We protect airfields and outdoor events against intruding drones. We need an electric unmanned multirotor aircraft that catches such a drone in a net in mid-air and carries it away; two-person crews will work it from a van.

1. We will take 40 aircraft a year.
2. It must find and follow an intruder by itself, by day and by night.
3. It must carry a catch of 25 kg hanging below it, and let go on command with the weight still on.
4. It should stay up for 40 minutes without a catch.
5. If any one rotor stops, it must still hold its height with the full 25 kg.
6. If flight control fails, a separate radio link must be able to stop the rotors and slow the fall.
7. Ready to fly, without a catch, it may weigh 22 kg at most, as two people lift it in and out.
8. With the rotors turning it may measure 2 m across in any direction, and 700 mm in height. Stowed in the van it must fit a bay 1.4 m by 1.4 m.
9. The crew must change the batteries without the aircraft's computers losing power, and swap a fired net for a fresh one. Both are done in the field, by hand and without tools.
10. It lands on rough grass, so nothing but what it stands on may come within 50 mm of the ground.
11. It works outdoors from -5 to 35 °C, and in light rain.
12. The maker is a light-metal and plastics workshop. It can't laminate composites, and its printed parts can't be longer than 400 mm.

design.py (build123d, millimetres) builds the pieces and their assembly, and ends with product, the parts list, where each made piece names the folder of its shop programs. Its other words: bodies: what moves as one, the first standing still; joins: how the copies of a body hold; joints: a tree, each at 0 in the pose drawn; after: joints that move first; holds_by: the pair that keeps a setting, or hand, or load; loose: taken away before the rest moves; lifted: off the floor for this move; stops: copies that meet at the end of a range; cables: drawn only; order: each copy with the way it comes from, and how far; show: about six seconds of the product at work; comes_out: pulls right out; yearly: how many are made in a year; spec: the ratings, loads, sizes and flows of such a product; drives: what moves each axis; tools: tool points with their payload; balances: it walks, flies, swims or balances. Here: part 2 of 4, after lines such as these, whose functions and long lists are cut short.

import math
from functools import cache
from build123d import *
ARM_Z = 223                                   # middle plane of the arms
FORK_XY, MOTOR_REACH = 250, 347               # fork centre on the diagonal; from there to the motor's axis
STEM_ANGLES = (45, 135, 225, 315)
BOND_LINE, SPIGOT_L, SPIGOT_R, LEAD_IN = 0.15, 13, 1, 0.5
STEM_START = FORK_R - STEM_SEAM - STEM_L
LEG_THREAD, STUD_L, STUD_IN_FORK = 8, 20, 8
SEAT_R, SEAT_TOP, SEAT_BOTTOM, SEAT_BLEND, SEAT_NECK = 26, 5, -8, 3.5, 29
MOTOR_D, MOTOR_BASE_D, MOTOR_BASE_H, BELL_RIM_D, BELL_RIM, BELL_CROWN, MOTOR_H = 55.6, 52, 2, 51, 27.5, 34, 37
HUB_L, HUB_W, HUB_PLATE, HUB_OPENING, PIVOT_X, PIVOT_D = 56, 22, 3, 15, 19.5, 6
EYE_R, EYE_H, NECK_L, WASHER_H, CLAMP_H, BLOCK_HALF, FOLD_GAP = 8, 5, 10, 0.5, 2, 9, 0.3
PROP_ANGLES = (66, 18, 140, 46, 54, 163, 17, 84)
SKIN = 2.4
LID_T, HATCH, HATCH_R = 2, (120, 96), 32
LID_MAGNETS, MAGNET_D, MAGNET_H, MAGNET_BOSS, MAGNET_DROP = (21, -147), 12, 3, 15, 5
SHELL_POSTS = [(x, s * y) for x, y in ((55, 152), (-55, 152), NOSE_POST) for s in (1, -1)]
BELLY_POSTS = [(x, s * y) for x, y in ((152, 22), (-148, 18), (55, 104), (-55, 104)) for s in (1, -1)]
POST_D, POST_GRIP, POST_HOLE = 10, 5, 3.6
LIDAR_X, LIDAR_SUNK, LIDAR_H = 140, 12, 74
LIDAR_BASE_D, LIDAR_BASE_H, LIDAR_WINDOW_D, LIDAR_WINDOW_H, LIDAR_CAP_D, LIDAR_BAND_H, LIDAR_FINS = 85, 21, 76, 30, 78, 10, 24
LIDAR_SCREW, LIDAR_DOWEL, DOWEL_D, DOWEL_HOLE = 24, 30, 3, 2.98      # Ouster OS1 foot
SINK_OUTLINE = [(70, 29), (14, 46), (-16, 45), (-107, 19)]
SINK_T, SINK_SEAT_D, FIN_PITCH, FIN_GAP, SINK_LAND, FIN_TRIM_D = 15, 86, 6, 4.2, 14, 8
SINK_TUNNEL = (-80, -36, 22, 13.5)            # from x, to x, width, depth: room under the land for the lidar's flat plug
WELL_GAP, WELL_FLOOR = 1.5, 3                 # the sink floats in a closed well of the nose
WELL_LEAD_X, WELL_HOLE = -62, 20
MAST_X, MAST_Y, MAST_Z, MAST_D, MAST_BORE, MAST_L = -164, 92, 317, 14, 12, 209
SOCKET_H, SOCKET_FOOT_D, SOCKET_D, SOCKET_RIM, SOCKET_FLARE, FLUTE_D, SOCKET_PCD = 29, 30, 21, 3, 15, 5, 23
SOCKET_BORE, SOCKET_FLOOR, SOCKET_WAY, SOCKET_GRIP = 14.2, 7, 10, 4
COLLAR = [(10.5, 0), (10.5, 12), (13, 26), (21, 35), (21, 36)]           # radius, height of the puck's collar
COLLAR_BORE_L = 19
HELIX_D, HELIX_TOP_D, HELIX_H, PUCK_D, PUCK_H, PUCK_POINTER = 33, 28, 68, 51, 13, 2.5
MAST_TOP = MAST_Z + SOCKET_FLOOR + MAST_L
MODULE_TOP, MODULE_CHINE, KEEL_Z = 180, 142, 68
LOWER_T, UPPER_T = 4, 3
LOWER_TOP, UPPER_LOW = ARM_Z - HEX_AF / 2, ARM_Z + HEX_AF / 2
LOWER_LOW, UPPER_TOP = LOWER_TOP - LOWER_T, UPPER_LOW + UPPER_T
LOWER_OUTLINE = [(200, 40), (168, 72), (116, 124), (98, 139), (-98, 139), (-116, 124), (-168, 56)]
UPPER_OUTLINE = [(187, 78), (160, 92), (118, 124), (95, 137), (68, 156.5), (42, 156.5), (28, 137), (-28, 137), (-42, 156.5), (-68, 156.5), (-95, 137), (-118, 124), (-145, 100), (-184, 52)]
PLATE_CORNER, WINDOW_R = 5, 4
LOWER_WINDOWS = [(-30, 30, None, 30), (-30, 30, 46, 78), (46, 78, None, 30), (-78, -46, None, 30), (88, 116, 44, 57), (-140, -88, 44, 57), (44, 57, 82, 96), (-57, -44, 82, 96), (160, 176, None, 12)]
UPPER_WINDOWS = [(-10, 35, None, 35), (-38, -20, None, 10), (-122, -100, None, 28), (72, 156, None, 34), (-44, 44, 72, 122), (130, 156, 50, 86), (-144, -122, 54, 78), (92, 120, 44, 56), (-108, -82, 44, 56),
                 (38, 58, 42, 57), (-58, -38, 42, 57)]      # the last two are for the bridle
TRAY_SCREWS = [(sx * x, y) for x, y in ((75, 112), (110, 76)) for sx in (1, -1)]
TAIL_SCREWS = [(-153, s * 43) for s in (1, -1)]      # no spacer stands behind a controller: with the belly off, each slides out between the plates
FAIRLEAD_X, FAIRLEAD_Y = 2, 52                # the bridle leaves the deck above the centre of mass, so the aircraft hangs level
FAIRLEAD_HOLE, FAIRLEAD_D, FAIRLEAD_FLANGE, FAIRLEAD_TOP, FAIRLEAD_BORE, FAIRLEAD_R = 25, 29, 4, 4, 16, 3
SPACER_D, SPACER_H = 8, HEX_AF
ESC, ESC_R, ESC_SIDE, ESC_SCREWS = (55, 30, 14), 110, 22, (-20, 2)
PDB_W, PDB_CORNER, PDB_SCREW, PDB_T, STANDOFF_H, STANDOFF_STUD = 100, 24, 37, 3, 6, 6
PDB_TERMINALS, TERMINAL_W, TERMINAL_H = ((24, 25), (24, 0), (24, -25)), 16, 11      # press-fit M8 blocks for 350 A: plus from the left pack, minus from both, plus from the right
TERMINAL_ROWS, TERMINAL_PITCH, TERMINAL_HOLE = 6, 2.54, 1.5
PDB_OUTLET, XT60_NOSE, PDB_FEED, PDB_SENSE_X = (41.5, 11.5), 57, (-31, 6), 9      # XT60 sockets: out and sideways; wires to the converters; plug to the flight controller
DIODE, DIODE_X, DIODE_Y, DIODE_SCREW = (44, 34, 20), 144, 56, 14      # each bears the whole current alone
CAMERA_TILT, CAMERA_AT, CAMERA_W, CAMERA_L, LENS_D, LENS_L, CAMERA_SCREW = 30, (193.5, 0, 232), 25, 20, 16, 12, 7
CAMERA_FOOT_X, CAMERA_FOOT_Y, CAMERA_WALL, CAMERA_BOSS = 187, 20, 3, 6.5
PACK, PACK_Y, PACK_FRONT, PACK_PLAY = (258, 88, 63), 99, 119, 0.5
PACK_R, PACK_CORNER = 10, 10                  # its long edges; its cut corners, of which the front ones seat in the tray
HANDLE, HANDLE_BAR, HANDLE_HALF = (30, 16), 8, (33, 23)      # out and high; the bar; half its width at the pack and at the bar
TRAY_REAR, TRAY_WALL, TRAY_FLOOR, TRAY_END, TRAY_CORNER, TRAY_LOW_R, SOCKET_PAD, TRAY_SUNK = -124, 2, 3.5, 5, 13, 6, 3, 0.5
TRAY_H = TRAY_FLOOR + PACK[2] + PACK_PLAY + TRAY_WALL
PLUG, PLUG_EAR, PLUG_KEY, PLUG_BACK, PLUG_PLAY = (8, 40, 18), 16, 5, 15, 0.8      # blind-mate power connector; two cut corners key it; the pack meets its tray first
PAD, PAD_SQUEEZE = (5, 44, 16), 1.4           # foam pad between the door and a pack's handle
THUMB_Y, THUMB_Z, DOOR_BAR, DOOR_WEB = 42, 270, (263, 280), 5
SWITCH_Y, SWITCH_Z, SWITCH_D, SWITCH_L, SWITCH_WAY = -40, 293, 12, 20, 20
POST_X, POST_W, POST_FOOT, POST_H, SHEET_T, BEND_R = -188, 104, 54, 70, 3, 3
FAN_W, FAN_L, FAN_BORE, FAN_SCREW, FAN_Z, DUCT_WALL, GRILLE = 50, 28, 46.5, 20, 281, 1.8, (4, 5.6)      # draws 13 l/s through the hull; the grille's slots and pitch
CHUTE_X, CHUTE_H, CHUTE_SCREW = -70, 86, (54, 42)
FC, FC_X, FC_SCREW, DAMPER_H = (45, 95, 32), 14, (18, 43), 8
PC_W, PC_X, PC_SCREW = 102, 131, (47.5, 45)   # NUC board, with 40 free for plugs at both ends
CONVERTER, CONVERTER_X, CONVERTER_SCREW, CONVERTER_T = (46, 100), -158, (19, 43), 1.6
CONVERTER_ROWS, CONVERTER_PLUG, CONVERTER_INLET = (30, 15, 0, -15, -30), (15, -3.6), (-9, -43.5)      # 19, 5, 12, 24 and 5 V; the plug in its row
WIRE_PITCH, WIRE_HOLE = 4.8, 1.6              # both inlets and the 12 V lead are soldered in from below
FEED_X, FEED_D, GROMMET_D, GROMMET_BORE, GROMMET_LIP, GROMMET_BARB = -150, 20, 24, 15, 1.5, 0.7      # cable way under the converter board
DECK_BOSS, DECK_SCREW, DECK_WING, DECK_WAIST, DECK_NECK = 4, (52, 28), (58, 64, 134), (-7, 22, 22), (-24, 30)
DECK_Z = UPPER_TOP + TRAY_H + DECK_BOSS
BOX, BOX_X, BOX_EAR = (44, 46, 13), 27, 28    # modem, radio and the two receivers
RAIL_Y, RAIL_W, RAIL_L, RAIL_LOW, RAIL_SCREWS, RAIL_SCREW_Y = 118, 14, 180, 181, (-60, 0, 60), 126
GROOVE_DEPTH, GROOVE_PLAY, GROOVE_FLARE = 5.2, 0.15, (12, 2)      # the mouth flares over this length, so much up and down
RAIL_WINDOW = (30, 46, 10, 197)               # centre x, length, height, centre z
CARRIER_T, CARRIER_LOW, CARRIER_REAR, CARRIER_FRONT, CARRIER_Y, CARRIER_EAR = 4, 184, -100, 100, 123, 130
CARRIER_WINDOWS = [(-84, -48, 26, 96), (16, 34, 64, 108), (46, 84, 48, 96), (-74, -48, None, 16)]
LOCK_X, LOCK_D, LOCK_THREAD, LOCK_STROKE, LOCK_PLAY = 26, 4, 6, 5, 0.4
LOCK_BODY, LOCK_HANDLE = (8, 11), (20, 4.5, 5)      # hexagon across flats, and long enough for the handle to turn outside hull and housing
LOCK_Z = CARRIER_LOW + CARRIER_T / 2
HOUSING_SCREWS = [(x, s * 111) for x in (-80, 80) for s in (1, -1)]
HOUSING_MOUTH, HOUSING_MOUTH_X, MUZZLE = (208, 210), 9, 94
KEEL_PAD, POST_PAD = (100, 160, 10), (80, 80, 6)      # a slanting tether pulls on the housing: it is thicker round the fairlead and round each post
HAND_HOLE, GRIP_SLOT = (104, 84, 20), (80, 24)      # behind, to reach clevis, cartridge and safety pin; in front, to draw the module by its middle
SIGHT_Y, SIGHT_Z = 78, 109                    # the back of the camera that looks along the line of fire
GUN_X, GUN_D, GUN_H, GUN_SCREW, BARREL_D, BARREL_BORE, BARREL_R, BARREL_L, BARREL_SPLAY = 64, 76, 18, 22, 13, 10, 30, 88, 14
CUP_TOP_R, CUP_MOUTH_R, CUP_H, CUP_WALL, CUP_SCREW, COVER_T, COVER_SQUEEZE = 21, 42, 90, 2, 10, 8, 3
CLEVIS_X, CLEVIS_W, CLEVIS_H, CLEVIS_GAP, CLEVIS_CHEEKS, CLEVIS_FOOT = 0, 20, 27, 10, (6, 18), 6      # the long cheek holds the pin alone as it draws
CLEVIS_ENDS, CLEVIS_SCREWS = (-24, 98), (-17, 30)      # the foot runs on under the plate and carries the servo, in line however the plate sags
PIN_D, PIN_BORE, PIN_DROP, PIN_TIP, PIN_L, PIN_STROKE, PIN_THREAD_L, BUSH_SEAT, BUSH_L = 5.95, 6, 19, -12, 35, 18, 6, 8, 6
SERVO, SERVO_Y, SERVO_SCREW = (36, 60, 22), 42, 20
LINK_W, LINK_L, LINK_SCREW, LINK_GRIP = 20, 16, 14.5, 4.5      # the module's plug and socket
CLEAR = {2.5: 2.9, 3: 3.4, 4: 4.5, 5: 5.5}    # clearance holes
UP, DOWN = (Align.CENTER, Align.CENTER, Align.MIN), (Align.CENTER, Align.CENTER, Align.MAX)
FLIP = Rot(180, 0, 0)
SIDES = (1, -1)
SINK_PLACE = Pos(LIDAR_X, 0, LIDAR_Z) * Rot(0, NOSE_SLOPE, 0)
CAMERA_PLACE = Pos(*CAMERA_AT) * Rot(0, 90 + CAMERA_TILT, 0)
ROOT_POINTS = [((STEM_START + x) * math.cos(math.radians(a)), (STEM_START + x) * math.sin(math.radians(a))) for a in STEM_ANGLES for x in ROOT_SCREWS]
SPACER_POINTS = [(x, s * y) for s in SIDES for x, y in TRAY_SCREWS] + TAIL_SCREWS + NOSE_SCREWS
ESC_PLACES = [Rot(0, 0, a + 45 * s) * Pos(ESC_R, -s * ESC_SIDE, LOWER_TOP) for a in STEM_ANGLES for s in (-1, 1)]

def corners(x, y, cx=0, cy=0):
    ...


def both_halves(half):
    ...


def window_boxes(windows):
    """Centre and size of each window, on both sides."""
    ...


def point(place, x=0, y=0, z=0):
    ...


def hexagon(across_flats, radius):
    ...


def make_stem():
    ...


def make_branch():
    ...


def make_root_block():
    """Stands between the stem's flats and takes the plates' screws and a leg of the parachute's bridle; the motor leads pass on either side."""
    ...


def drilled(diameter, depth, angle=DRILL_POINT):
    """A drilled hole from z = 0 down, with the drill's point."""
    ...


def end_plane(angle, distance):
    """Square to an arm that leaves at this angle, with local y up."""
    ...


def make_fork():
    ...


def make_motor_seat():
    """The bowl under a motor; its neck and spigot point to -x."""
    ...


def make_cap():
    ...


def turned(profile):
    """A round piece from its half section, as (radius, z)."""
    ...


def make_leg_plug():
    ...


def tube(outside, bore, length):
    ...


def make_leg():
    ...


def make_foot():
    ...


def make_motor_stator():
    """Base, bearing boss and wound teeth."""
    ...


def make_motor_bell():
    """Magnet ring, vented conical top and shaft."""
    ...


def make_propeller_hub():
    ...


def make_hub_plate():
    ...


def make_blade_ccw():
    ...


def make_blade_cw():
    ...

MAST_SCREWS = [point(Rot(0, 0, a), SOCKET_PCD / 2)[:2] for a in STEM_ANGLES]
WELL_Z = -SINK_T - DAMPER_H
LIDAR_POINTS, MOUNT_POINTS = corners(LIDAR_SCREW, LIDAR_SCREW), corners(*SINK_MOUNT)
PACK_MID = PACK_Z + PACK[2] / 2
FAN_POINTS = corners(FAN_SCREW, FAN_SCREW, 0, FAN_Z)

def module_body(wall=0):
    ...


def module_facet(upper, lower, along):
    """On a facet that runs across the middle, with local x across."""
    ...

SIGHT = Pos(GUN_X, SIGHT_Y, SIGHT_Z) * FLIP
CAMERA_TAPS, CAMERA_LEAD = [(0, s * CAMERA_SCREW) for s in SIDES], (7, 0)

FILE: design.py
def make_module_housing():
    with BuildPart() as inner:      # the camera's pocket, and the pads that take the tether's side pull from its fairlead to the posts
        with Locations(SIGHT * Pos(0, 0, -CAMERA_WALL)):
            Box(CAMERA_W + 1 + 2 * SKIN, CAMERA_W + 1 + 2 * SKIN, SIGHT_Z - KEEL_Z, align=UP)
        with Locations((CLEVIS_X, 0, KEEL_Z)):
            Box(*KEEL_PAD, align=UP)
        with Locations(*[(x, y, MODULE_TOP) for x, y in HOUSING_SCREWS]):
            Box(*POST_PAD, align=DOWN)
        add(module_body(SKIN / 2), mode=Mode.INTERSECT)
    with BuildPart() as housing:
        add(module_body())
        add(module_body(SKIN), mode=Mode.SUBTRACT)
        add(inner.part)
        with Locations(SIGHT):
            Box(CAMERA_W + 1, CAMERA_W + 1, SIGHT_Z - KEEL_Z, align=UP, mode=Mode.SUBTRACT)
            with Locations(*CAMERA_TAPS):
                Cylinder(CLEAR[3] / 2, CAMERA_WALL, align=DOWN, mode=Mode.SUBTRACT)
            with Locations(CAMERA_LEAD):
                Cylinder(3, CAMERA_WALL, align=DOWN, mode=Mode.SUBTRACT)
        with BuildSketch(module_facet("rump", "keel_rear", 0.5)):
            RectangleRounded(*HAND_HOLE)
        extrude(amount=2 * SKIN, both=True, mode=Mode.SUBTRACT)
        with BuildSketch(module_facet("lip", "keel_front", 0.3)):
            SlotOverall(*GRIP_SLOT)
        extrude(amount=2 * SKIN, both=True, mode=Mode.SUBTRACT)
        with BuildSketch(Plane.XY.offset(MODULE_TOP)):
            with Locations((HOUSING_MOUTH_X, 0)):
                RectangleRounded(*HOUSING_MOUTH, 10)
        extrude(amount=-POST_PAD[2], mode=Mode.SUBTRACT)
        with Locations(*[(x, y, CARRIER_LOW) for x, y in HOUSING_SCREWS]):
            Cylinder(POST_D / 2, CARRIER_LOW - MODULE_TOP, align=DOWN)
            Cylinder(4 / 2, CARRIER_LOW - MODULE_TOP + POST_PAD[2], align=DOWN, mode=Mode.SUBTRACT)
        with BuildSketch(Plane.XY.offset(KEEL_Z)):      # muzzle, and the tether's way under the release pin
            with Locations((GUN_X, 0)):
                RectangleRounded(MUZZLE, MUZZLE, 8)
            with Locations((CLEVIS_X, 0)):
                Circle(FAIRLEAD_HOLE / 2)
        extrude(amount=20, mode=Mode.SUBTRACT)
    return housing.part


# ================================================================ lidar
def fin_gaps():
    """Middle of each gap between fins, and whether it runs on behind the lidar, beside the land."""
    ys = [(k - 7) * FIN_PITCH for k in range(15)]
    return [(y, abs(y) - FIN_GAP / 2 >= SINK_LAND) for y in ys]


def fin_trims():
    """Where fins would run out to a feather edge, at the outline or the seat, their tips are cut back."""
    half, r, spots = (FIN_PITCH - FIN_GAP) / 2, FIN_TRIM_D / 2, []
    fins = [y + FIN_PITCH / 2 for y, through in fin_gaps()[:-1] if through and y > 0]
    for ((x0, y0), (x1, y1)), out in ((SINK_OUTLINE[:2], r), (SINK_OUTLINE[:1:-1], -r)):
        spots += [(x0 + (x1 - x0) * (y + half - y0) / (y1 - y0) + out, y) for y in fins if y + half > y0]
    spots += [(s * (math.sqrt((SINK_SEAT_D / 2) ** 2 - (fins[-1] - half) ** 2) + 0.5 - r), fins[-1]) for s in SIDES]
    return [(round(x, 1), s * y) for x, y in spots for s in SIDES]


def make_lidar_sink():
    x0, x1, width, depth = SINK_TUNNEL
    with BuildPart() as sink:
        with BuildSketch():
            Polygon(*both_halves(SINK_OUTLINE), align=None)
        extrude(amount=-SINK_T)
        with BuildSketch():
            Circle(SINK_SEAT_D / 2)
            for y, through in fin_gaps():
                with Locations((0, y)):
                    Rectangle(240, FIN_GAP, align=(Align.CENTER if through else Align.MIN, Align.CENTER))
            with Locations(*[(0, y + math.copysign(FIN_GAP, y)) for y, _ in (fin_gaps()[0], fin_gaps()[-1])]):      # the outermost gaps run out sideways
                Rectangle(240, 2 * FIN_GAP)
            with Locations(*fin_trims()):
                Circle(FIN_TRIM_D / 2)
        extrude(amount=-LIDAR_SUNK, mode=Mode.SUBTRACT)
        with BuildSketch(Plane.XY.offset(-SINK_T)):
            with Locations(((x0 + x1) / 2, 0)):
                RectangleRounded(x1 - x0, width, 4.5)
        extrude(amount=depth, mode=Mode.SUBTRACT)
        with BuildSketch():
            with Locations(*LIDAR_POINTS):
                Circle(CLEAR[3] / 2)
            with Locations((0, LIDAR_DOWEL), (0, -LIDAR_DOWEL)):
                Circle(DOWEL_HOLE / 2)
            with Locations(*MOUNT_POINTS):
                Circle(3 / 2)
        extrude(amount=-SINK_T, mode=Mode.SUBTRACT)
    return sink.part


def make_lidar_base():
    r = LIDAR_BASE_D / 2
    with BuildPart() as base:
        add(turned([(0, 0), (r, 0), (r, LIDAR_BASE_H - 4), (r - 3, LIDAR_BASE_H), (0, LIDAR_BASE_H)]))
        for angle in [side + 14 * k for side in (90, 270) for k in range(-3, 4)]:      # cooling teeth on both sides
            with BuildSketch(end_plane(angle, r - 4)):
                with Locations((0, 3)):
                    Polygon((-4, 0), (4, 0), (3.5, 11), (1, 15.5), (-1, 15.5), (-3.5, 11), align=None)
            extrude(amount=5, mode=Mode.SUBTRACT)
        with Locations(*LIDAR_POINTS):
            Cylinder(3 / 2, 8, align=UP, mode=Mode.SUBTRACT)
        with Locations((0, LIDAR_DOWEL), (0, -LIDAR_DOWEL)):
            Cylinder(DOWEL_D / 2 + 0.05, 4, align=UP, mode=Mode.SUBTRACT)
        with Locations((0, 0, LIDAR_BASE_H)):
            Cylinder(5.03, 8, align=DOWN, mode=Mode.SUBTRACT)
        with Locations((-r, 0, 6)):      # the socket for its lead
            Box(8, 16, 7, mode=Mode.SUBTRACT)
    return base.part


def make_lidar_window():
    return tube(LIDAR_WINDOW_D, LIDAR_WINDOW_D - 4, LIDAR_WINDOW_H)


def make_lidar_turret():
    """The spinning optics."""
    with BuildPart() as turret:
        add(turned([(0, -7.95), (5, -7.95), (5, 1), (34, 1), (34, LIDAR_WINDOW_H - 0.05), (0, LIDAR_WINDOW_H - 0.05)]))
        with Locations(*[(34, s * 13, LIDAR_WINDOW_H / 2) for s in SIDES]):
            Cylinder(11, 24, rotation=(0, 90, 0), mode=Mode.SUBTRACT)
    return turret.part


def make_lidar_cap():
    r, top = LIDAR_CAP_D / 2, LIDAR_H - LIDAR_BASE_H - LIDAR_WINDOW_H
    with BuildPart() as cap:
        add(turned([(0, 0), (r - 0.8, 0), (r - 0.8, LIDAR_BAND_H), (15, top - 4), (15, top), (0, top)]))
        with BuildSketch(Plane.XY.offset(1)):
            with PolarLocations((r + 14) / 2, LIDAR_FINS):
                Rectangle(r - 14, 1.8)
        extrude(amount=top - 1)
    return cap.part


# ================================================================ masts
SOCKET_PROFILE = [(SOCKET_FOOT_D / 2, 0), (SOCKET_FOOT_D / 2, SOCKET_RIM), (SOCKET_D / 2, SOCKET_FLARE), (SOCKET_D / 2, SOCKET_H - 1), (SOCKET_D / 2 - 1, SOCKET_H)]


def make_mast_socket():
    """Foot of both masts and, upside down, the tall antenna's collar."""
    r = SOCKET_BORE / 2
    with BuildPart() as socket:
        add(turned(SOCKET_PROFILE + [(r + LEAD_IN, SOCKET_H), (r, SOCKET_H - LEAD_IN), (r, SOCKET_FLOOR), (SOCKET_WAY / 2, SOCKET_FLOOR), (SOCKET_WAY / 2, 0)]))
        with Locations(*[(x, y, SOCKET_H) for x, y in MAST_SCREWS]):
            CounterBoreHole(CLEAR[2.5] / 2, FLUTE_D / 2, SOCKET_H - SOCKET_GRIP, SOCKET_H)
    return socket.part


def make_puck_collar():
    r, top = SOCKET_BORE / 2, COLLAR[-1][1]
    with BuildPart() as collar:
        add(turned(COLLAR + [(SOCKET_WAY / 2, top), (SOCKET_WAY / 2, COLLAR_BORE_L), (r, COLLAR_BORE_L), (r, LEAD_IN), (r + LEAD_IN, 0)]))
    return collar.part


def make_mast():
    return tube(MAST_D, MAST_BORE, MAST_L)


def make_rtk_antenna():
    r = HELIX_D / 2
    with BuildPart() as antenna:
        add(turned([(0, 0), (r - 1, 0), (r - 1, 2), (r, 2.5), (r, 5), (r - 0.4, 5.5), (HELIX_TOP_D / 2, HELIX_H - 1), (HELIX_TOP_D / 2 - 1, HELIX_H), (0, HELIX_H)]))
        with Locations(*MAST_SCREWS):
            Cylinder(2.5 / 2, 6, align=UP, mode=Mode.SUBTRACT)
    return antenna.part


def make_gnss_puck():
    with BuildPart() as puck:
        Cylinder(PUCK_D / 2, PUCK_H, align=UP)
        fillet(puck.edges().sort_by(Axis.Z)[-1], 8)
        chamfer(puck.edges().sort_by(Axis.Z)[0], 3)
        with BuildSketch(Plane.XY.offset(3)):      # points the compass's way
            with Locations((PUCK_D / 2 - PUCK_POINTER, 0)):
                RegularPolygon(2 * PUCK_POINTER, 4)
        extrude(amount=3.5)
    return puck.part


# ================================================================ centre frame
def flat_plate(outline, thickness, windows, holes):
    """holes: diameter and places; tapped ones stand at their major diameter."""
    with BuildPart() as plate:
        with BuildSketch():
            add(outline)
            for x, y, length, width in window_boxes(windows):
                with Locations((x, y)):
                    RectangleRounded(length, width, WINDOW_R, mode=Mode.SUBTRACT)
            for diameter, places in holes:
                with Locations(*places):
                    Circle(diameter / 2, mode=Mode.SUBTRACT)
        extrude(amount=thickness)
    return plate.part


def rounded_outline(half, radius):
    with BuildSketch() as outline:
        Polygon(*both_halves(half), align=None)
        fillet(outline.vertices(), radius)
    return outline.sketch


ESC_POINTS = [point(place, x)[:2] for place in ESC_PLACES for x in ESC_SCREWS]
DIODE_POINTS = [(DIODE_X + s * DIODE_SCREW, side * DIODE_Y) for side in SIDES for s in SIDES]
RAIL_POINTS = [(x, s * RAIL_SCREW_Y) for s in SIDES for x in RAIL_SCREWS]
CAMERA_FEET = [(CAMERA_FOOT_X, s * CAMERA_FOOT_Y) for s in SIDES]
LINK_SOCKET_X = CARRIER_REAR - LINK_L / 2
LINK_SOCKET_POINTS = [(LINK_SOCKET_X, s * LINK_SCREW) for s in SIDES]
PDB_POINTS = corners(PDB_SCREW, PDB_SCREW)
CHUTE_POINTS, FC_POINTS = corners(*CHUTE_SCREW, CHUTE_X), corners(*FC_SCREW, FC_X)
PC_POINTS, CONVERTER_POINTS = corners(*PC_SCREW, PC_X), corners(*CONVERTER_SCREW, CONVERTER_X)
LOWER_HOLES = [(CLEAR[5], ROOT_POINTS), (CLEAR[4], SPACER_POINTS + RAIL_POINTS), (CLEAR[3], ESC_POINTS + DIODE_POINTS + CAMERA_FEET), (12, [(LINK_SOCKET_X, 0)])]
LOWER_TAPS = [(3, PDB_POINTS + BELLY_POSTS + LINK_SOCKET_POINTS)]
UPPER_HOLES = [(CLEAR[5], ROOT_POINTS), (CLEAR[4], SPACER_POINTS), (POST_HOLE, SHELL_POSTS), (FEED_D, [(FEED_X, 0)])]
UPPER_TAPS = [(3, FC_POINTS + PC_POINTS + CONVERTER_POINTS + CHUTE_POINTS)]


def make_lower_plate():
    return flat_plate(rounded_outline(LOWER_OUTLINE, PLATE_CORNER), LOWER_T, LOWER_WINDOWS, LOWER_HOLES + LOWER_TAPS)


def make_upper_plate():
    return flat_plate(rounded_outline(UPPER_OUTLINE, PLATE_CORNER), UPPER_T, UPPER_WINDOWS, UPPER_HOLES + UPPER_TAPS)


def make_spacer():
    r = SPACER_D / 2
    return turned([(2, 0), (r - 0.4, 0), (r, 0.4), (r, SPACER_H - 0.4), (r - 0.4, SPACER_H), (2, SPACER_H)])


FAIRLEAD_SPIGOT = FAIRLEAD_HOLE - 2 * BOND_LINE


def make_fairlead():
    """Turns the bridle in the deck and the tether in the module's keel; from the face of its flange that bears."""
    r, low = FAIRLEAD_SPIGOT / 2, -FAIRLEAD_FLANGE
    with BuildPart() as fairlead:
        add(turned([(FAIRLEAD_BORE / 2, low), (FAIRLEAD_D / 2, low), (FAIRLEAD_D / 2, 0), (r, 0), (r, FAIRLEAD_TOP - LEAD_IN), (r - LEAD_IN, FAIRLEAD_TOP), (FAIRLEAD_BORE / 2, FAIRLEAD_TOP)]))
        fillet(fairlead.edges().filter_by(GeomType.CIRCLE).group_by(SortBy.RADIUS)[0], FAIRLEAD_R)
    return fairlead.part


def bent_section(line):
    """A strip of sheet seen from the side, from its middle line (x, z)."""
    points = [Vector(*p) for p in line]
    runs = [(b - a).normalized() for a, b in zip(points, points[1:])]
    lefts = [Vector(-run.Y, run.X) for run in runs]
    mitres = [lefts[0], *[(a + b) / (1 + a.dot(b)) for a, b in zip(lefts, lefts[1:])], lefts[-1]]
    sides = {s: [p + m * (s * SHEET_T / 2) for p, m in zip(points, mitres)] for s in SIDES}
    with BuildSketch() as section:
        Polygon(*sides[-1], *reversed(sides[1]), align=None)
        for k, (a, b) in enumerate(zip(runs, runs[1:]), 1):
            for s in SIDES:
                fillet(section.vertices().sort_by_distance(sides[s][k])[0], BEND_R + SHEET_T * (a.cross(b).Z * s < 0))
    return section.sketch


FOOT_Z = UPPER_TOP + SHEET_T / 2
POST_LINE = [(POST_X + SHEET_T / 2, UPPER_TOP + POST_H), (POST_X + SHEET_T / 2, FOOT_Z), (POST_X + POST_FOOT, FOOT_Z)]
CLINCH_HOLE = 6.4


def make_tail_post():
    """Takes the door's thumb screws, the fan and the arming switch."""
    with BuildPart() as post:
        with BuildSketch(Plane.XZ):
            add(bent_section(POST_LINE))
        extrude(amount=POST_W / 2, both=True)
        with BuildSketch(Plane.YZ.offset(POST_X)):
            with Locations(*[(s * THUMB_Y, THUMB_Z) for s in SIDES]):
                Circle(CLINCH_HOLE / 2)
            with Locations((SWITCH_Y, SWITCH_Z)):
                Circle(SWITCH_D / 2 + 0.15)
            with Locations((0, FAN_Z)):
                Circle(FAN_BORE / 2)
            with Locations(*FAN_POINTS):
                Circle(CLEAR[3] / 2)
        extrude(amount=SHEET_T, mode=Mode.SUBTRACT)
        for diameter, places in ((CLEAR[4], TAIL_SCREWS), (CLEAR[3], CONVERTER_POINTS), (GROMMET_D + 1, [(FEED_X, 0)])):
            with Locations(*[(x, y, FOOT_Z) for x, y in places]):
                Cylinder(diameter / 2, 2 * SHEET_T, mode=Mode.SUBTRACT)
    return post.part


DECK_POINTS = [p for s in SIDES for p in corners(*DECK_SCREW, 0, s * PACK_Y)]
BOX_PLACES = [(sx * BOX_X, sy * PACK_Y) for sx in SIDES for sy in SIDES]
BOX_POINTS = [(x, y + s * BOX_EAR) for x, y in BOX_PLACES for s in SIDES]
FAIRLEAD_POINTS = [(FAIRLEAD_X, s * FAIRLEAD_Y) for s in SIDES]
DECK_OUTLINE = [DECK_WAIST[1:], (DECK_NECK[1], DECK_WING[1]), DECK_WING[:2], DECK_WING[::2], (-DECK_WING[0], DECK_WING[2]), (-DECK_WING[0], DECK_WING[1]), (DECK_NECK[0], DECK_WING[1]), DECK_WAIST[::2]]
DECK_WINDOWS = [(10, 44, 81, 117), (-44, -10, 81, 117)]
DECK_HOLES, DECK_TAPS = [(CLEAR[3], DECK_POINTS), (FAIRLEAD_HOLE, FAIRLEAD_POINTS)], [(3, BOX_POINTS)]


def make_deck():
    """Ties the two trays together, carries the radios and spreads the bridle; the root blocks take its pull."""
    return flat_plate(rounded_outline(DECK_OUTLINE, WINDOW_R), SHEET_T, DECK_WINDOWS, DECK_HOLES + DECK_TAPS)


def make_camera_bracket():
    back = Plane(CAMERA_PLACE).offset(-CAMERA_WALL)
    with BuildPart() as bracket:
        with BuildSketch(back):
            with Locations((-CAMERA_W / 2 + 2, 0)):
                Rectangle(50, CAMERA_W, align=(Align.MIN, Align.CENTER))
            with Locations(*CAMERA_TAPS):
                Circle(CLEAR[3] / 2, mode=Mode.SUBTRACT)
            with Locations(CAMERA_LEAD):
                Circle(3, mode=Mode.SUBTRACT)
        extrude(amount=CAMERA_WALL)
        split(bisect_by=Plane.XY.offset(LOWER_TOP))
        with BuildSketch(Plane.XY.offset(LOWER_TOP)):
            with Locations((CAMERA_FOOT_X - 2, 0)):
                RectangleRounded(18, 2 * CAMERA_FOOT_Y + 10, 3)
        extrude(amount=CAMERA_WALL)
        with Locations(*[(x, y, LOWER_TOP) for x, y in CAMERA_FEET]):
            Cylinder(POST_D / 2 - 0.5, CAMERA_BOSS, align=UP)
            Cylinder(4 / 2, CAMERA_BOSS, align=UP, mode=Mode.SUBTRACT)
    return bracket.part


# ================================================================ batteries
TRAY_FRONT = PACK_FRONT + TRAY_END
SOCKET_X = TRAY_FRONT + SOCKET_PAD


def plug_section(grow):
    with BuildSketch() as section:
        Rectangle(PLUG[1] + 2 * grow, PLUG[2] + 2 * grow)
        chamfer(section.vertices().group_by(Axis.Y)[-1], PLUG_KEY)
    return section.sketch


def sleeve(inset, low, high, front, corner):
    """The tray's outside, or the room in it: a rounded section, with the front corners cut."""
    width = PACK[1] + 2 * (PACK_PLAY + TRAY_WALL - inset)
    with BuildPart() as body:
        with BuildSketch():
            with Locations((TRAY_REAR, PACK_Y)):
                Rectangle(front - TRAY_REAR, width, align=(Align.MIN, Align.CENTER))
        extrude(amount=high)
        chamfer(body.edges().filter_by(Axis.Z).group_by(Axis.X)[-1], corner)
        with BuildSketch(Plane.YZ.offset(TRAY_REAR)) as section:
            with Locations((PACK_Y, low)):
                Rectangle(width, high - low, align=(Align.CENTER, Align.MIN))
            fillet(section.vertices().group_by(Axis.Y)[-1], PACK_R + PACK_PLAY + TRAY_WALL - inset)
            fillet(section.vertices().group_by(Axis.Y)[0], TRAY_LOW_R - inset)
        extrude(amount=front - TRAY_REAR, mode=Mode.INTERSECT)
    return body.part

@cache
def make_left_tray():
    """A sleeve for one pack, open to the rear, whose slanted front corners centre and stop it; it stands in the aircraft's x and y, on z = 0."""
    with BuildPart() as tray:
        add(sleeve(0, 0, TRAY_H, TRAY_FRONT, TRAY_CORNER))
        add(sleeve(TRAY_WALL, TRAY_FLOOR, TRAY_H - TRAY_WALL, PACK_FRONT + PACK_PLAY, PACK_CORNER + 2 * PACK_PLAY), mode=Mode.SUBTRACT)
        chamfer(tray.faces().sort_by(Axis.X)[0].inner_wires()[0].edges(), 0.8)
        with BuildSketch(Plane.XZ):
            with Locations((-8, 31)):
                with GridLocations(56, 1, 4, 1):
                    RectangleRounded(44, 38, 8)
        extrude(amount=-150, mode=Mode.SUBTRACT)
        with BuildSketch():
            with Locations((0, PACK_Y)):
                RectangleRounded(84, 56, 8)
            with Locations(*[p for p in ROOT_POINTS if p[1] > 0]):      # room for the root screws' heads
                Circle(5.5)
        extrude(amount=TRAY_FLOOR, mode=Mode.SUBTRACT)
        with BuildSketch(Plane.XY.offset(TRAY_H)):      # the top's windows let the driver through
            with Locations((0, PACK_Y)):
                RectangleRounded(84, 56, 8)
            with Locations((90, PACK_Y), (-92, PACK_Y)):
                RectangleRounded(52, 56, 6)
        extrude(amount=-TRAY_WALL, mode=Mode.SUBTRACT)
        with Locations(*[(x, y, TRAY_FLOOR - TRAY_SUNK) for x, y in TRAY_SCREWS]):
            Cylinder(9 / 2, TRAY_SUNK, align=UP, mode=Mode.SUBTRACT)
            CounterSinkHole(CLEAR[4] / 2, 9 / 2, TRAY_FLOOR, 90)
        with Locations(*[(x, y, TRAY_H) for x, y in DECK_POINTS[:4]]):
            Cylinder(POST_D / 2 - 0.5, DECK_BOSS, align=UP)
            with Locations((0, 0, DECK_BOSS)):
                Cylinder(4 / 2, DECK_BOSS + TRAY_WALL, align=DOWN, mode=Mode.SUBTRACT)
        seat = Plane((SOCKET_X, PACK_Y, PACK_MID - UPPER_TOP), (0, 1, 0), (1, 0, 0))
        with BuildSketch(seat):
            RectangleRounded(PLUG[1] + 2 * TRAY_WALL, 2 * PLUG_EAR + 12, 6)
        extrude(amount=-SOCKET_PAD)
        extrude(seat * plug_section(0.2 - PLUG_PLAY), PACK_FRONT - SOCKET_X, mode=Mode.SUBTRACT)
        with BuildSketch(seat):
            with Locations((0, PLUG_EAR), (0, -PLUG_EAR)):
                Circle(4 / 2)
        extrude(amount=-6, mode=Mode.SUBTRACT)
    return tray.part


def make_right_tray():
    with BuildPart() as tray:
        add(mirror(make_left_tray(), Plane.XZ, mode=Mode.PRIVATE))
    return tray.part


def make_battery_pack():
    """From its front face; three fingers hook into the handle at its rear."""
    out, (root, tip) = HANDLE[0], HANDLE_HALF
    with BuildPart() as pack:
        Box(*PACK, align=(Align.MAX, Align.CENTER, Align.CENTER))
        chamfer(pack.edges().filter_by(Axis.Z), PACK_CORNER)
        with BuildSketch(Plane.YZ):
            RectangleRounded(*PACK[1:], PACK_R)
        extrude(amount=-PACK[0], mode=Mode.INTERSECT)
        extrude(Plane.YZ * plug_section(0), -PLUG[0] - 0.5, mode=Mode.SUBTRACT)
        with BuildSketch(Plane((-PACK[0], 0, 0))) as handle:
            Polygon(*both_halves([(0, root), (-out, tip)]), align=None)
            Polygon(*both_halves([(0, root - 5), (HANDLE_BAR - out, tip - 2)]), align=None, mode=Mode.SUBTRACT)
            fillet(handle.vertices().filter_by(lambda v: v.X < -1), 3)
        extrude(amount=HANDLE[1] / 2, both=True)
    return pack.part


def make_battery_socket():
    with BuildPart() as socket:
        extrude(Plane.YZ * plug_section(-PLUG_PLAY), PACK_FRONT - PLUG[0] - SOCKET_X)
        chamfer(socket.faces().sort_by(Axis.X)[0].edges(), 1.5)
        with BuildSketch(Plane.YZ):
            RectangleRounded(PLUG[1], 2 * PLUG_EAR + 10, 5)
            with Locations((0, PLUG_EAR), (0, -PLUG_EAR)):
                Circle(CLEAR[3] / 2, mode=Mode.SUBTRACT)
        extrude(amount=3)
        Box(PLUG_BACK, PLUG[1] - 2, PLUG[2] - 2, align=(Align.MIN, Align.CENTER, Align.CENTER))
    return socket.part


def make_door_pad():
    with BuildPart() as pad:
        with BuildSketch():
            RectangleRounded(PAD[2], PAD[1], 3)
        extrude(amount=PAD[0])
    return pad.part


# ================================================================ electrics
def finned_unit(size, screws):
    """A potted power unit with a finned top, tapped M3 from below."""
    with BuildPart() as unit:
        with BuildSketch():
            RectangleRounded(*size[:2], 2)
        extrude(amount=size[2])
        with Locations((0, 0, size[2])):
            with GridLocations(1, 4, 1, 6):
                Box(size[0] - 12, 2, 3, align=DOWN, mode=Mode.SUBTRACT)
        with Locations(*screws):
            Cylinder(3 / 2, 7, align=UP, mode=Mode.SUBTRACT)
    return unit.part


ESC_TAPS, DIODE_TAPS = [(x, 0) for x in ESC_SCREWS], [(s * DIODE_SCREW, 0) for s in SIDES]


def make_motor_controller():
    return finned_unit(ESC, ESC_TAPS)


def make_diode_switch():
    return finned_unit(DIODE, DIODE_TAPS)


PDB_OUTLINE = [(PDB_W / 2, PDB_W / 2 - PDB_CORNER / 2), (PDB_W / 2 - PDB_CORNER / 2, PDB_W / 2), (PDB_CORNER / 2 - PDB_W / 2, PDB_W / 2), (-PDB_W / 2, PDB_W / 2 - PDB_CORNER / 2)]


def make_distribution_board():
    with BuildPart() as board:
        with BuildSketch():
            Polygon(*both_halves(PDB_OUTLINE), align=None)
            with Locations(*PDB_POINTS):
                Circle(3.2 / 2, mode=Mode.SUBTRACT)
            with Locations(*PDB_TERMINALS):
                with GridLocations(TERMINAL_PITCH, TERMINAL_PITCH, TERMINAL_ROWS, TERMINAL_ROWS):
                    Circle(TERMINAL_HOLE / 2, mode=Mode.SUBTRACT)
            with Locations(*[(PDB_FEED[0], s * PDB_FEED[1]) for s in SIDES]):
                with GridLocations(WIRE_PITCH, 1, 2, 1):
                    Circle(WIRE_HOLE / 2, mode=Mode.SUBTRACT)
        extrude(amount=PDB_T)
    return board.part


def make_converter_board():
    with BuildPart() as board:
        with BuildSketch():
            Rectangle(*CONVERTER)
            with Locations(*corners(*CONVERTER_SCREW)):
                Circle(3.2 / 2, mode=Mode.SUBTRACT)
            with Locations(*[(CONVERTER_INLET[0], s * CONVERTER_INLET[1]) for s in SIDES], CONVERTER_PLUG):
                with GridLocations(WIRE_PITCH, 1, 2, 1):
                    Circle(WIRE_HOLE / 2, mode=Mode.SUBTRACT)
        extrude(amount=CONVERTER_T)
    return board.part


def make_flight_controller():
    with BuildPart() as unit:
        with BuildSketch():
            RectangleRounded(*FC[:2], 3)
            with Locations(*corners(*FC_SCREW)):
                Circle(CLEAR[3] / 2, mode=Mode.SUBTRACT)
        extrude(amount=3)
        Box(FC[0], FC[1] - 18, 14, align=UP)
        Box(38, 38, FC[2], align=UP)
        chamfer(unit.edges().group_by(Axis.Z)[-1], 3)
    return unit.part


def make_computer():
    with BuildPart() as unit:
        with BuildSketch():
            Rectangle(PC_W, PC_W)
            with Locations(*corners(*PC_SCREW)):
                Circle(CLEAR[3] / 2, mode=Mode.SUBTRACT)
        extrude(amount=1.6)
        Box(PC_W, 70, 16, align=UP)
        with BuildSketch():
            RectangleRounded(78, 92, 8)
        extrude(amount=32)
        with BuildSketch(Plane.XY.offset(32)):      # the fan's inlet
            Circle(30)
            Circle(12, mode=Mode.SUBTRACT)
            with PolarLocations(21, 11):
                Rectangle(24, 1.2, rotation=25, mode=Mode.SUBTRACT)
        extrude(amount=-10, mode=Mode.SUBTRACT)
    return unit.part


def make_fan():
    """From its outlet face; frame and impeller are one solid."""
    with BuildPart() as fan:
        with BuildSketch():
            RectangleRounded(FAN_W, FAN_W, 4)
        extrude(amount=FAN_L)
        Cylinder(FAN_BORE / 2, FAN_L, align=UP, mode=Mode.SUBTRACT)
        Cylinder(12, FAN_L - 2, align=UP)
        with PolarLocations(FAN_BORE / 2 - 6, 4, 45):
            Box(14, 2, 5, align=UP)
        with Locations((0, 0, FAN_L / 2 + 2)):
            with PolarLocations(16.5, 7):
                Box(11, 1, 18, rotation=(35, 0, 0))
        with Locations(*corners(FAN_SCREW, FAN_SCREW)):
            Cylinder(3 / 2, 7, align=UP, mode=Mode.SUBTRACT)
    return fan.part


def make_radio_box():
    with BuildPart() as unit:
        with BuildSketch():
            RectangleRounded(*BOX[:2], 3)
        extrude(amount=BOX[2])
        with BuildSketch():
            SlotCenterToCenter(2 * BOX_EAR, 10, rotation=90)
            with Locations((0, BOX_EAR), (0, -BOX_EAR)):
                Circle(CLEAR[3] / 2, mode=Mode.SUBTRACT)
        extrude(amount=2)
    return unit.part


def make_camera():
    with BuildPart() as camera:
        Box(CAMERA_W, CAMERA_W, CAMERA_L, align=UP)
        chamfer(camera.edges().filter_by(Axis.Z), 2)
        Cylinder(LENS_D / 2, CAMERA_L + LENS_L - 3, align=UP)
        with Locations(*CAMERA_TAPS):
            Cylinder(3 / 2, 7, align=UP, mode=Mode.SUBTRACT)
    return camera.part


def make_parachute():
    """Canister with its packed canopy, ejector and trigger."""
    with BuildPart() as unit:
        with BuildSketch():
            RectangleRounded(HATCH[0], HATCH[1] - 2, 3)
            with Locations(*corners(*CHUTE_SCREW)):
                Circle(CLEAR[3] / 2, mode=Mode.SUBTRACT)
        extrude(amount=3)
        with BuildSketch():
            RectangleRounded(HATCH[0] - 2, HATCH[1] - 2, HATCH_R + 2)
        extrude(amount=CHUTE_H)
        with BuildSketch(Plane.XY.offset(CHUTE_H)):
            RectangleRounded(HATCH[0] - 6, HATCH[1] - 6, HATCH_R)
        extrude(amount=-3, mode=Mode.SUBTRACT)
    return unit.part


RAIL_H, RAIL_THREAD = LOWER_LOW - RAIL_LOW, 13.5


def make_rail(side=1):
    """From the middle of its top face's inner edge; side 1 is the left one."""
    half = CARRIER_T / 2 + GROOVE_PLAY
    with BuildPart() as rail:
        with BuildSketch(Plane.YZ):
            with Locations((side * RAIL_W / 2, -RAIL_H / 2)):
                Rectangle(RAIL_W, RAIL_H)
            with Locations((0, LOCK_Z - LOWER_LOW)):
                Rectangle(2 * GROOVE_DEPTH, 2 * half, mode=Mode.SUBTRACT)
        extrude(amount=RAIL_L / 2, both=True)
        with BuildSketch(Plane.XZ):
            with Locations((RAIL_L / 2, LOCK_Z - LOWER_LOW)):
                Polygon(*both_halves([(0, half + GROOVE_FLARE[1]), (-GROOVE_FLARE[0], half)]), align=None)
        extrude(amount=GROOVE_DEPTH, both=True, mode=Mode.SUBTRACT)
        with BuildSketch(Plane.XZ):
            with Locations(*[(s * RAIL_WINDOW[0], RAIL_WINDOW[3] - LOWER_LOW) for s in SIDES]):
                SlotOverall(*RAIL_WINDOW[1:3])
            with Locations((LOCK_X, LOCK_Z - LOWER_LOW)):
                Circle(LOCK_THREAD / 2)
        extrude(amount=RAIL_W, both=True, mode=Mode.SUBTRACT)
        with Locations(*[(x, side * (RAIL_SCREW_Y - RAIL_Y)) for x in RAIL_SCREWS]):
            add(drilled(4, RAIL_THREAD), mode=Mode.SUBTRACT)
    return rail.part


def make_left_rail():
    return make_rail(1)


def make_right_rail():
    return make_rail(-1)


def make_plunger_body():
    """Along z, from its shoulder on the rail."""
    with BuildPart() as body:
        extrude(hexagon(LOCK_BODY[0], 0.5), LOCK_BODY[1])
        Cylinder(LOCK_THREAD / 2, 8, align=DOWN)
        Cylinder(LOCK_D / 2 + 0.03, 2 * LOCK_BODY[1], mode=Mode.SUBTRACT)
    return body.part


def make_plunger_pin():
    tip = CARRIER_Y - RAIL_Y - RAIL_W - LOCK_STROKE + 0.6
    with BuildPart() as pin:
        add(turned([(0, tip), (LOCK_D / 2 - 0.4, tip), (LOCK_D / 2, tip + 0.4), (LOCK_D / 2, LOCK_BODY[1]), (0, LOCK_BODY[1])]))
        with BuildSketch(Plane.XY.offset(LOCK_BODY[1])):
            SlotOverall(*LOCK_HANDLE[:2])
        extrude(amount=LOCK_HANDLE[2])
    return pin.part


LINK_PLUG_POINTS = [(CARRIER_REAR + 10, s * LINK_SCREW) for s in SIDES]
GUN_POINTS = corners(GUN_SCREW, GUN_SCREW, GUN_X)
CLEVIS_POINTS = [(CLEVIS_X, y) for y in CLEVIS_SCREWS]
SERVO_POINTS = [(CLEVIS_X, SERVO_Y + SERVO[1] / 2 + s * SERVO_SCREW) for s in SIDES]
CARRIER_HOLES, CARRIER_TAPS = [(CLEAR[4], GUN_POINTS + CLEVIS_POINTS), (CLEAR[3], HOUSING_SCREWS), (7, SERVO_POINTS)], [(3, LINK_PLUG_POINTS)]


def carrier_outline():
    """Its ears stop on the rails' front ends; the plungers drop into its notches."""
    half = [(CARRIER_FRONT, CARRIER_EAR), (RAIL_L / 2, CARRIER_EAR), (RAIL_L / 2, CARRIER_Y), (CARRIER_REAR + 18, CARRIER_Y), (CARRIER_REAR, CARRIER_Y - 6)]
    with BuildSketch() as outline:
        Polygon(*both_halves(half), align=None)
        fillet(outline.vertices().filter_by(lambda v: not RAIL_L / 2 - 1 < v.X < RAIL_L / 2 + 1), 3)
        with Locations(*[(LOCK_X, s * CARRIER_Y) for s in SIDES]):
            SlotOverall(2 * LOCK_STROKE + LOCK_D + 2 * LOCK_PLAY, LOCK_D + 2 * LOCK_PLAY, rotation=90, mode=Mode.SUBTRACT)
        with Locations((CARRIER_REAR, 0)):
            RectangleRounded(2 * LINK_L + 1, LINK_W + 1, 1, mode=Mode.SUBTRACT)
    return outline.sketch


def make_module_plate():
    return flat_plate(carrier_outline(), CARRIER_T, CARRIER_WINDOWS, CARRIER_HOLES + CARRIER_TAPS)


def make_module_socket():
    """Hangs under the lower plate; its mouth looks forward."""
    height = LOWER_LOW - RAIL_LOW - 1
    with BuildPart() as socket:
        Box(LINK_L, 2 * LINK_SCREW + 8.5, height, align=DOWN)
        with Locations((LINK_L / 2, 0, LOCK_Z - LOWER_LOW)):
            Box(13, LINK_W - 3.4, CARRIER_T + 0.6, mode=Mode.SUBTRACT)
        with Locations(*[Pos(0, s * LINK_SCREW, -height) * FLIP for s in SIDES]):
            CounterBoreHole(CLEAR[3] / 2, 3.2, height - LINK_GRIP, height)
    return socket.part


def make_module_plug():
    """From the module plate's rear edge and underside."""
    with BuildPart() as plug:
        with Locations((-6, 0, 0)):
            Box(7, LINK_W - 4, CARRIER_T, align=(Align.MIN, Align.CENTER, Align.MIN))
        chamfer(plug.faces().sort_by(Axis.X)[0].edges(), 1)
        with Locations((0.5, 0, 0)):
            Box(LINK_L - 1, LINK_W, CARRIER_T + 2, align=(Align.MIN, Align.CENTER, Align.MIN))
            Box(LINK_L - 1, 2 * LINK_SCREW + 10, 2.5, align=(Align.MIN, Align.CENTER, Align.MAX))
        with Locations(*[(x - CARRIER_REAR, y) for x, y in LINK_PLUG_POINTS]):
            Cylinder(CLEAR[3] / 2, 2.5, align=DOWN, mode=Mode.SUBTRACT)
    return plug.part


MUZZLES = [Rot(0, 0, a) * Pos(BARREL_R, 0, -GUN_H) * Rot(0, 180 - BARREL_SPLAY, 0) * Pos(0, 0, BARREL_L) for a in STEM_ANGLES]
VALVE_Y, VALVE_Z = -58, -13


def make_launcher():
    """Manifold with four splayed barrels, solenoid valve and a 16 g CO2 cartridge; cartridge and safety pin point to the housing's hand hole."""
    with BuildPart() as gun:
        Cylinder(GUN_D / 2, GUN_H, align=DOWN)
        with Locations(*MUZZLES):
            Cylinder(BARREL_D / 2, BARREL_L + 3, align=DOWN)
            Cylinder(BARREL_BORE / 2, BARREL_L, align=DOWN, mode=Mode.SUBTRACT)
        with Locations((0, VALVE_Y + 6, 0)):
            Box(30, 38, 26, align=DOWN)
        with Locations(Pos(0, VALVE_Y, VALVE_Z) * Rot(0, 90, 0)):
            add(turned([(0, -103), (7, -101), (11, -94), (11, -35), (5, -24), (5, -14), (12, -14), (12, 40), (0, 40)]))
        with Locations((-15, VALVE_Y + 21, VALVE_Z)):
            Cylinder(1.5, 60, rotation=(0, -90, 0), align=UP)
            with Locations((-68, 0)):
                Torus(8, 1, rotation=(90, 0, 0))
        with Locations(*corners(GUN_SCREW, GUN_SCREW)):
            Cylinder(4 / 2, 10, align=DOWN, mode=Mode.SUBTRACT)
        with Locations(*[(s * CUP_SCREW, 0, -GUN_H) for s in SIDES]):
            Cylinder(3 / 2, 7, align=UP, mode=Mode.SUBTRACT)
    return gun.part


def make_net_weight():
    """A padded slug; its O-ring, 1.5 thick and squeezed by 0.3, seals it and keeps it in the barrel."""
    r = BARREL_BORE / 2
    return turned([(0, -40), (r - 0.1, -40), (r - 0.1, -30), (r + 0.3, -29.7), (r + 0.3, -28.8), (r - 0.1, -28.5), (r - 0.1, 0), (r + 1, 0), (r + 1, 5), (r - 2, 8), (0, 8)])


CUP_FLOOR, CORD_NOTCH = 3, (4, COVER_T + 6)


def make_net_cup():
    low, seat = -CUP_H, COVER_T - CUP_H
    with BuildPart() as cup:
        add(turned([(0, 0), (0, -CUP_FLOOR), (CUP_TOP_R - CUP_WALL, -CUP_FLOOR), (CUP_MOUTH_R - CUP_WALL, seat), (CUP_MOUTH_R - CUP_WALL, low), (CUP_MOUTH_R, low), (CUP_MOUTH_R, seat), (CUP_TOP_R, 0)]))
        for angle in (*STEM_ANGLES, 180):      # ways for the weights' cords and the tether
            with BuildSketch(end_plane(angle, CUP_MOUTH_R - 6)):
                with Locations((0, low)):
                    SlotOverall(2 * CORD_NOTCH[1], CORD_NOTCH[0], rotation=90)
            extrude(amount=8, mode=Mode.SUBTRACT)
        with Locations((CUP_SCREW, 0), (-CUP_SCREW, 0)):
            Cylinder(CLEAR[3] / 2, CUP_FLOOR, align=DOWN, mode=Mode.SUBTRACT)
    return cup.part


def make_net():
    """As packed in its cup."""
    return turned([(0, -CUP_FLOOR - 2), (0, COVER_T - CUP_H), (CUP_MOUTH_R - CUP_WALL - 0.1, COVER_T - CUP_H), (CUP_TOP_R - CUP_WALL + 0.4, -CUP_FLOOR - 2)])


COVER_D = 2 * (CUP_MOUTH_R - CUP_WALL) + COVER_SQUEEZE


def make_cup_cover():
    """A foam wad that the net pushes out."""
    with BuildPart() as cover:
        Cylinder(COVER_D / 2, COVER_T, align=UP)
    return cover.part


CHEEKS = (-CLEVIS_GAP / 2 - CLEVIS_CHEEKS[0], CLEVIS_GAP / 2 + CLEVIS_CHEEKS[1])      # their outer faces


def make_clevis():
    with BuildPart() as clevis:
        for ends, height in ((CLEVIS_ENDS, CLEVIS_FOOT), (CHEEKS, CLEVIS_H)):
            with Locations((0, sum(ends) / 2)):
                Box(CLEVIS_W, ends[1] - ends[0], height, align=DOWN)
        with Locations((0, 0, -CLEVIS_FOOT)):
            Box(CLEVIS_W, CLEVIS_GAP, CLEVIS_H, align=DOWN, mode=Mode.SUBTRACT)
        with Locations((0, 0, -PIN_DROP)):
            Cylinder(BUSH_SEAT / 2, 2 * CHEEKS[1], rotation=(90, 0, 0), mode=Mode.SUBTRACT)
        for diameter, places in ((4, CLEVIS_POINTS), (CLEAR[3], SERVO_POINTS)):
            with Locations(*[(0, y) for _, y in places]):
                Cylinder(diameter / 2, CLEVIS_FOOT, align=DOWN, mode=Mode.SUBTRACT)
    return clevis.part


def make_bush():
    """ISO 3547 wrapped bush, 0.05 tight in its seat."""
    r = BUSH_SEAT / 2 + 0.025
    return turned([(PIN_BORE / 2, 0), (r - 0.3, 0), (r, 0.6), (r, BUSH_L), (PIN_BORE / 2, BUSH_L)])


def make_release_pin():
    """Along z from its tip; the servo's rod screws into the other end."""
    r = PIN_D / 2
    with BuildPart() as pin:
        add(turned([(0, 0), (r - 0.8, 0), (r, 0.8), (r, PIN_L - 0.3), (r - 0.3, PIN_L), (0, PIN_L)]))
        with Locations((0, 0, PIN_L)):
            add(drilled(3, PIN_THREAD_L + 3), mode=Mode.SUBTRACT)
    return pin.part


def make_servo_case():
    with BuildPart() as case:
        Box(*SERVO, align=(Align.CENTER, Align.MIN, Align.MAX))
        chamfer(case.edges().filter_by(Axis.Y).group_by(Axis.Z)[0], 3)
        with Locations(Pos(0, 0, CLEVIS_FOOT - PIN_DROP) * Rot(-90, 0, 0)):
            Cylinder(2.53, SERVO[1] - 2, align=UP, mode=Mode.SUBTRACT)
        with Locations(*[(0, SERVO[1] / 2 + s * SERVO_SCREW) for s in SIDES]):
            Cylinder(3 / 2, 6, align=DOWN, mode=Mode.SUBTRACT)
    return case.part


def make_servo_rod():
    length = SERVO_Y + SERVO[1] - 2 - PIN_STROKE - PIN_TIP - PIN_L
    return turned([(0, -PIN_THREAD_L + 1), (1.5, -PIN_THREAD_L + 1), (1.5, 0), (2.5, 0), (2.5, length), (0, length)])


# ================================================================ standard parts
BUTTON = {3: (5.7, 1.65, 2), 4: (7.6, 2.2, 2.5), 5: (9.5, 2.75, 3)}      # ISO 7380: head, height, key
CAP_HEAD = {2.5: (4.5, 2.5, 2), 3: (5.5, 3, 2.5)}                        # ISO 4762


def screw(d, length, head, top, key):
    with BuildPart() as part:
        add(turned([(0, -length), (0.38 * d, -length), (d / 2, 0.12 * d - length), *head, (0, top)]))
        with BuildSketch(Plane.XY.offset(top)):
            RegularPolygon(key / 2, 6, major_radius=False)
        extrude(amount=-0.35 * d, mode=Mode.SUBTRACT)
    return part.part


@cache
def make_button_screw(d, length):
    head, high, key = BUTTON[d]
    return screw(d, length, [(d / 2, 0), (head / 2, 0), (head / 2, 0.15 * high), (0.455 * head, 0.4 * high), (0.62 * key, high)], high, key)


@cache
def make_cap_screw(d, length):
    head, high, key = CAP_HEAD[d]
    return screw(d, length, [(d / 2, 0), (head / 2, 0), (head / 2, 0.9 * high), (0.45 * head, high)], high, key)


def make_sunk_screw(length):
    """ISO 10642 M4."""
    return screw(4, length, [(2, -2.48), (4.48, 0)], 0, 2.5)


def make_insert(d):
    return turned([(d / 2, 0), (d / 2, -5), (d / 2 + 0.5, -5), (d / 2 + 0.5, 0)])


def make_standoff():
    with BuildPart() as part:
        with BuildSketch():
            RegularPolygon(5.5 / 2, 6, major_radius=False)
            Circle(3 / 2, mode=Mode.SUBTRACT)
        extrude(amount=STANDOFF_H)
        Cylinder(2.5, 0.6, align=UP)
        Cylinder(3 / 2, STANDOFF_STUD, align=DOWN)
    return part.part


def make_damper():
    return turned([(0, -5), (1.5, -5), (1.5, 0), (4, 0), (4, 1), (3.3, DAMPER_H / 2), (4, DAMPER_H - 1), (4, DAMPER_H), (1.5, DAMPER_H), (1.5, DAMPER_H - 4), (0, DAMPER_H - 4)])


def make_clinch_nut():
    return turned([(2.5, -0.9), (CLINCH_HOLE / 2, -0.9), (CLINCH_HOLE / 2, 0), (4.35, 0), (4.35, 2), (2.5, 2)])


THUMB_L = 20


def make_thumb_screw():
    """DIN 464 M5."""
    return turned([(0, -THUMB_L), (2, -THUMB_L), (2.5, 0.5 - THUMB_L), (2.5, 0), (5, 0), (5, 7.5), (10, 7.5), (10, 11), (9.5, 11.5), (0, 11.5)])


def make_stud():
    r = LEG_THREAD / 2
    return turned([(0, -STUD_L), (r - 0.6, -STUD_L), (r, 0.6 - STUD_L), (r, 0), (0, 0)])


def make_grommet():
    bore, neck, rim, low, top = GROMMET_BORE / 2, FEED_D / 2, GROMMET_D / 2, -GROMMET_LIP, UPPER_T + GROMMET_LIP
    return turned([(bore + 1, low), (neck - 0.5, low), (neck + GROMMET_BARB, 0), (neck, 0), (neck, UPPER_T), (rim, UPPER_T), (rim - 1, top), (bore + 1, top), (bore, top - 1), (bore, low + 1)])


LIDAR_LEADS = ((3, 4), (-3, 3))               # y and diameter of its Ethernet and its supply


def make_lead_seal():
    """From the underside of the well's floor."""
    neck, rim = WELL_HOLE / 2, GROMMET_D / 2
    with BuildPart() as seal:
        add(turned([(0, -GROMMET_LIP), (neck - 0.5, -GROMMET_LIP), (neck + GROMMET_BARB, 0), (neck, 0), (neck, WELL_FLOOR), (rim, WELL_FLOOR), (rim - 1, WELL_FLOOR + GROMMET_LIP), (0, WELL_FLOOR + GROMMET_LIP)]))
        for y, d in LIDAR_LEADS:
            with Locations((0, y)):
                Cylinder(d / 2, 4 * WELL_FLOOR, mode=Mode.SUBTRACT)
    return seal.part


def make_wave_washer():
    return tube(12, 6.4, WASHER_H)


def make_magnet():
    r = MAGNET_D / 2
    return turned([(0, 0), (r - 0.15, 0), (r, 0.2), (r, MAGNET_H - 0.2), (r - 0.15, MAGNET_H), (0, MAGNET_H)])


def make_dowel():
    return turned([(0, 0), (DOWEL_D / 2 - 0.3, 0), (DOWEL_D / 2, 0.3), (DOWEL_D / 2, 5.7), (DOWEL_D / 2 - 0.3, 6), (0, 6)])


def make_arming_switch():
    r = SWITCH_D / 2
    return turned([(0, -SWITCH_L), (r - 1, -SWITCH_L), (r - 1, -12), (r, -12), (r, 0), (r + 1.5, 0), (r + 1.5, 1.5), (r - 1.5, 2), (r - 1.5, 7), (0, 7)])


def make_switch_nut():
    with BuildPart() as nut:
        with BuildSketch():
            RegularPolygon(7, 6, major_radius=False)
            Circle(SWITCH_D / 2, mode=Mode.SUBTRACT)
        extrude(amount=2.5)
    return nut.part


# ================================================================ where things stand
def at(points, z, turn=Rot(0, 0, 0)):
    return [Pos(x, y, z) * turn for x, y in points]


def on(places, points, z, turn=Rot(0, 0, 0)):
    return [place * spot for place in places for spot in at(points, z, turn)]


def socket_ears(x):
    return [socket * Pos(x, 0, s * PLUG_EAR) * FORWARD for socket in SOCKETS for s in SIDES]


FORWARD, AFT = Rot(0, 90, 0), Rot(0, -90, 0)      # a piece's z turned to +x and to -x
STEMS = [Rot(0, 0, a) * Pos(STEM_START, 0, ARM_Z) for a in STEM_ANGLES]
FORKS = [Rot(0, 0, a - 45) * Pos(FORK_XY, FORK_XY, ARM_Z) for a in STEM_ANGLES]
BRANCHES = [fork * Rot(0, 0, turn) for fork in FORKS for turn in (0, 90)]
SEATS = [branch * Pos(MOTOR_REACH, 0, 0) for branch in BRANCHES]
ROTORS = [Pos(*point(seat, z=SEAT_TOP)) * Rot(0, 0, angle) for seat, angle in zip(SEATS, PROP_ANGLES)]
PIVOTS = [[rotor * Rot(0, 0, turn) * Pos(PIVOT_X, 0, MOTOR_H + HUB_PLATE) for turn in (0, 180)] for rotor in ROTORS]
ALL_PIVOTS = [pivot for pair in PIVOTS for pivot in pair]
LIDAR = SINK_PLACE * Pos(0, 0, -LIDAR_SUNK)
MAST_FEET = [Pos(MAST_X, s * MAST_Y, MAST_Z) for s in SIDES]
HELIX = Pos(MAST_X, -MAST_Y, MAST_TOP + SOCKET_FLOOR)
PUCK_COLLAR = Pos(MAST_X, MAST_Y, MAST_TOP - COLLAR_BORE_L)
SOCKETS = [Pos(SOCKET_X, s * PACK_Y, PACK_MID) for s in SIDES]
PLUNGERS = [Pos(LOCK_X, s * (RAIL_Y + RAIL_W), LOCK_Z) * Rot(-90 * s, 0, 0) for s in SIDES]
GUN = Pos(GUN_X, 0, CARRIER_LOW)
CUP = GUN * Pos(0, 0, -GUN_H)
WELL_UNDER = WELL_Z - WELL_FLOOR
BUSHES = [Pos(CLEVIS_X, y, CARRIER_LOW - PIN_DROP) * Rot(-90 * s, 0, 0) for y, s in ((CLEVIS_GAP / 2, 1), (-CLEVIS_GAP / 2, -1), (CHEEKS[1] - BUSH_L, 1))]
PIN = Pos(CLEVIS_X, PIN_TIP, CARRIER_LOW - PIN_DROP) * Rot(-90, 0, 0)
PDB_Z, PC_Z, CONVERTER_Z = LOWER_TOP + STANDOFF_H, UPPER_TOP + STANDOFF_H, UPPER_TOP + SHEET_T + STANDOFF_H
FC_Z, CARRIER_TOP, BOX_Z = UPPER_TOP + DAMPER_H, CARRIER_LOW + CARRIER_T, DECK_Z + SHEET_T

if __name__ == "__main__":
    stem, root_block, fork, branch, seat, cap = make_stem(), make_root_block(), make_fork(), make_branch(), make_motor_seat(), make_cap()
    leg_plug, leg, foot, spacer = make_leg_plug(), make_leg(), make_foot(), make_spacer()
    stator, bell, hub, hub_plate, washer = make_motor_stator(), make_motor_bell(), make_propeller_hub(), make_hub_plate(), make_wave_washer()
    blade_cw, blade_ccw, controller, diode = make_blade_cw(), make_blade_ccw(), make_motor_controller(), make_diode_switch()
    pack, socket, pad, box = make_battery_pack(), make_battery_socket(), make_door_pad(), make_radio_box()
    mast, mast_socket, plunger, plunger_pin, weight = make_mast(), make_mast_socket(), make_plunger_body(), make_plunger_pin(), make_net_weight()
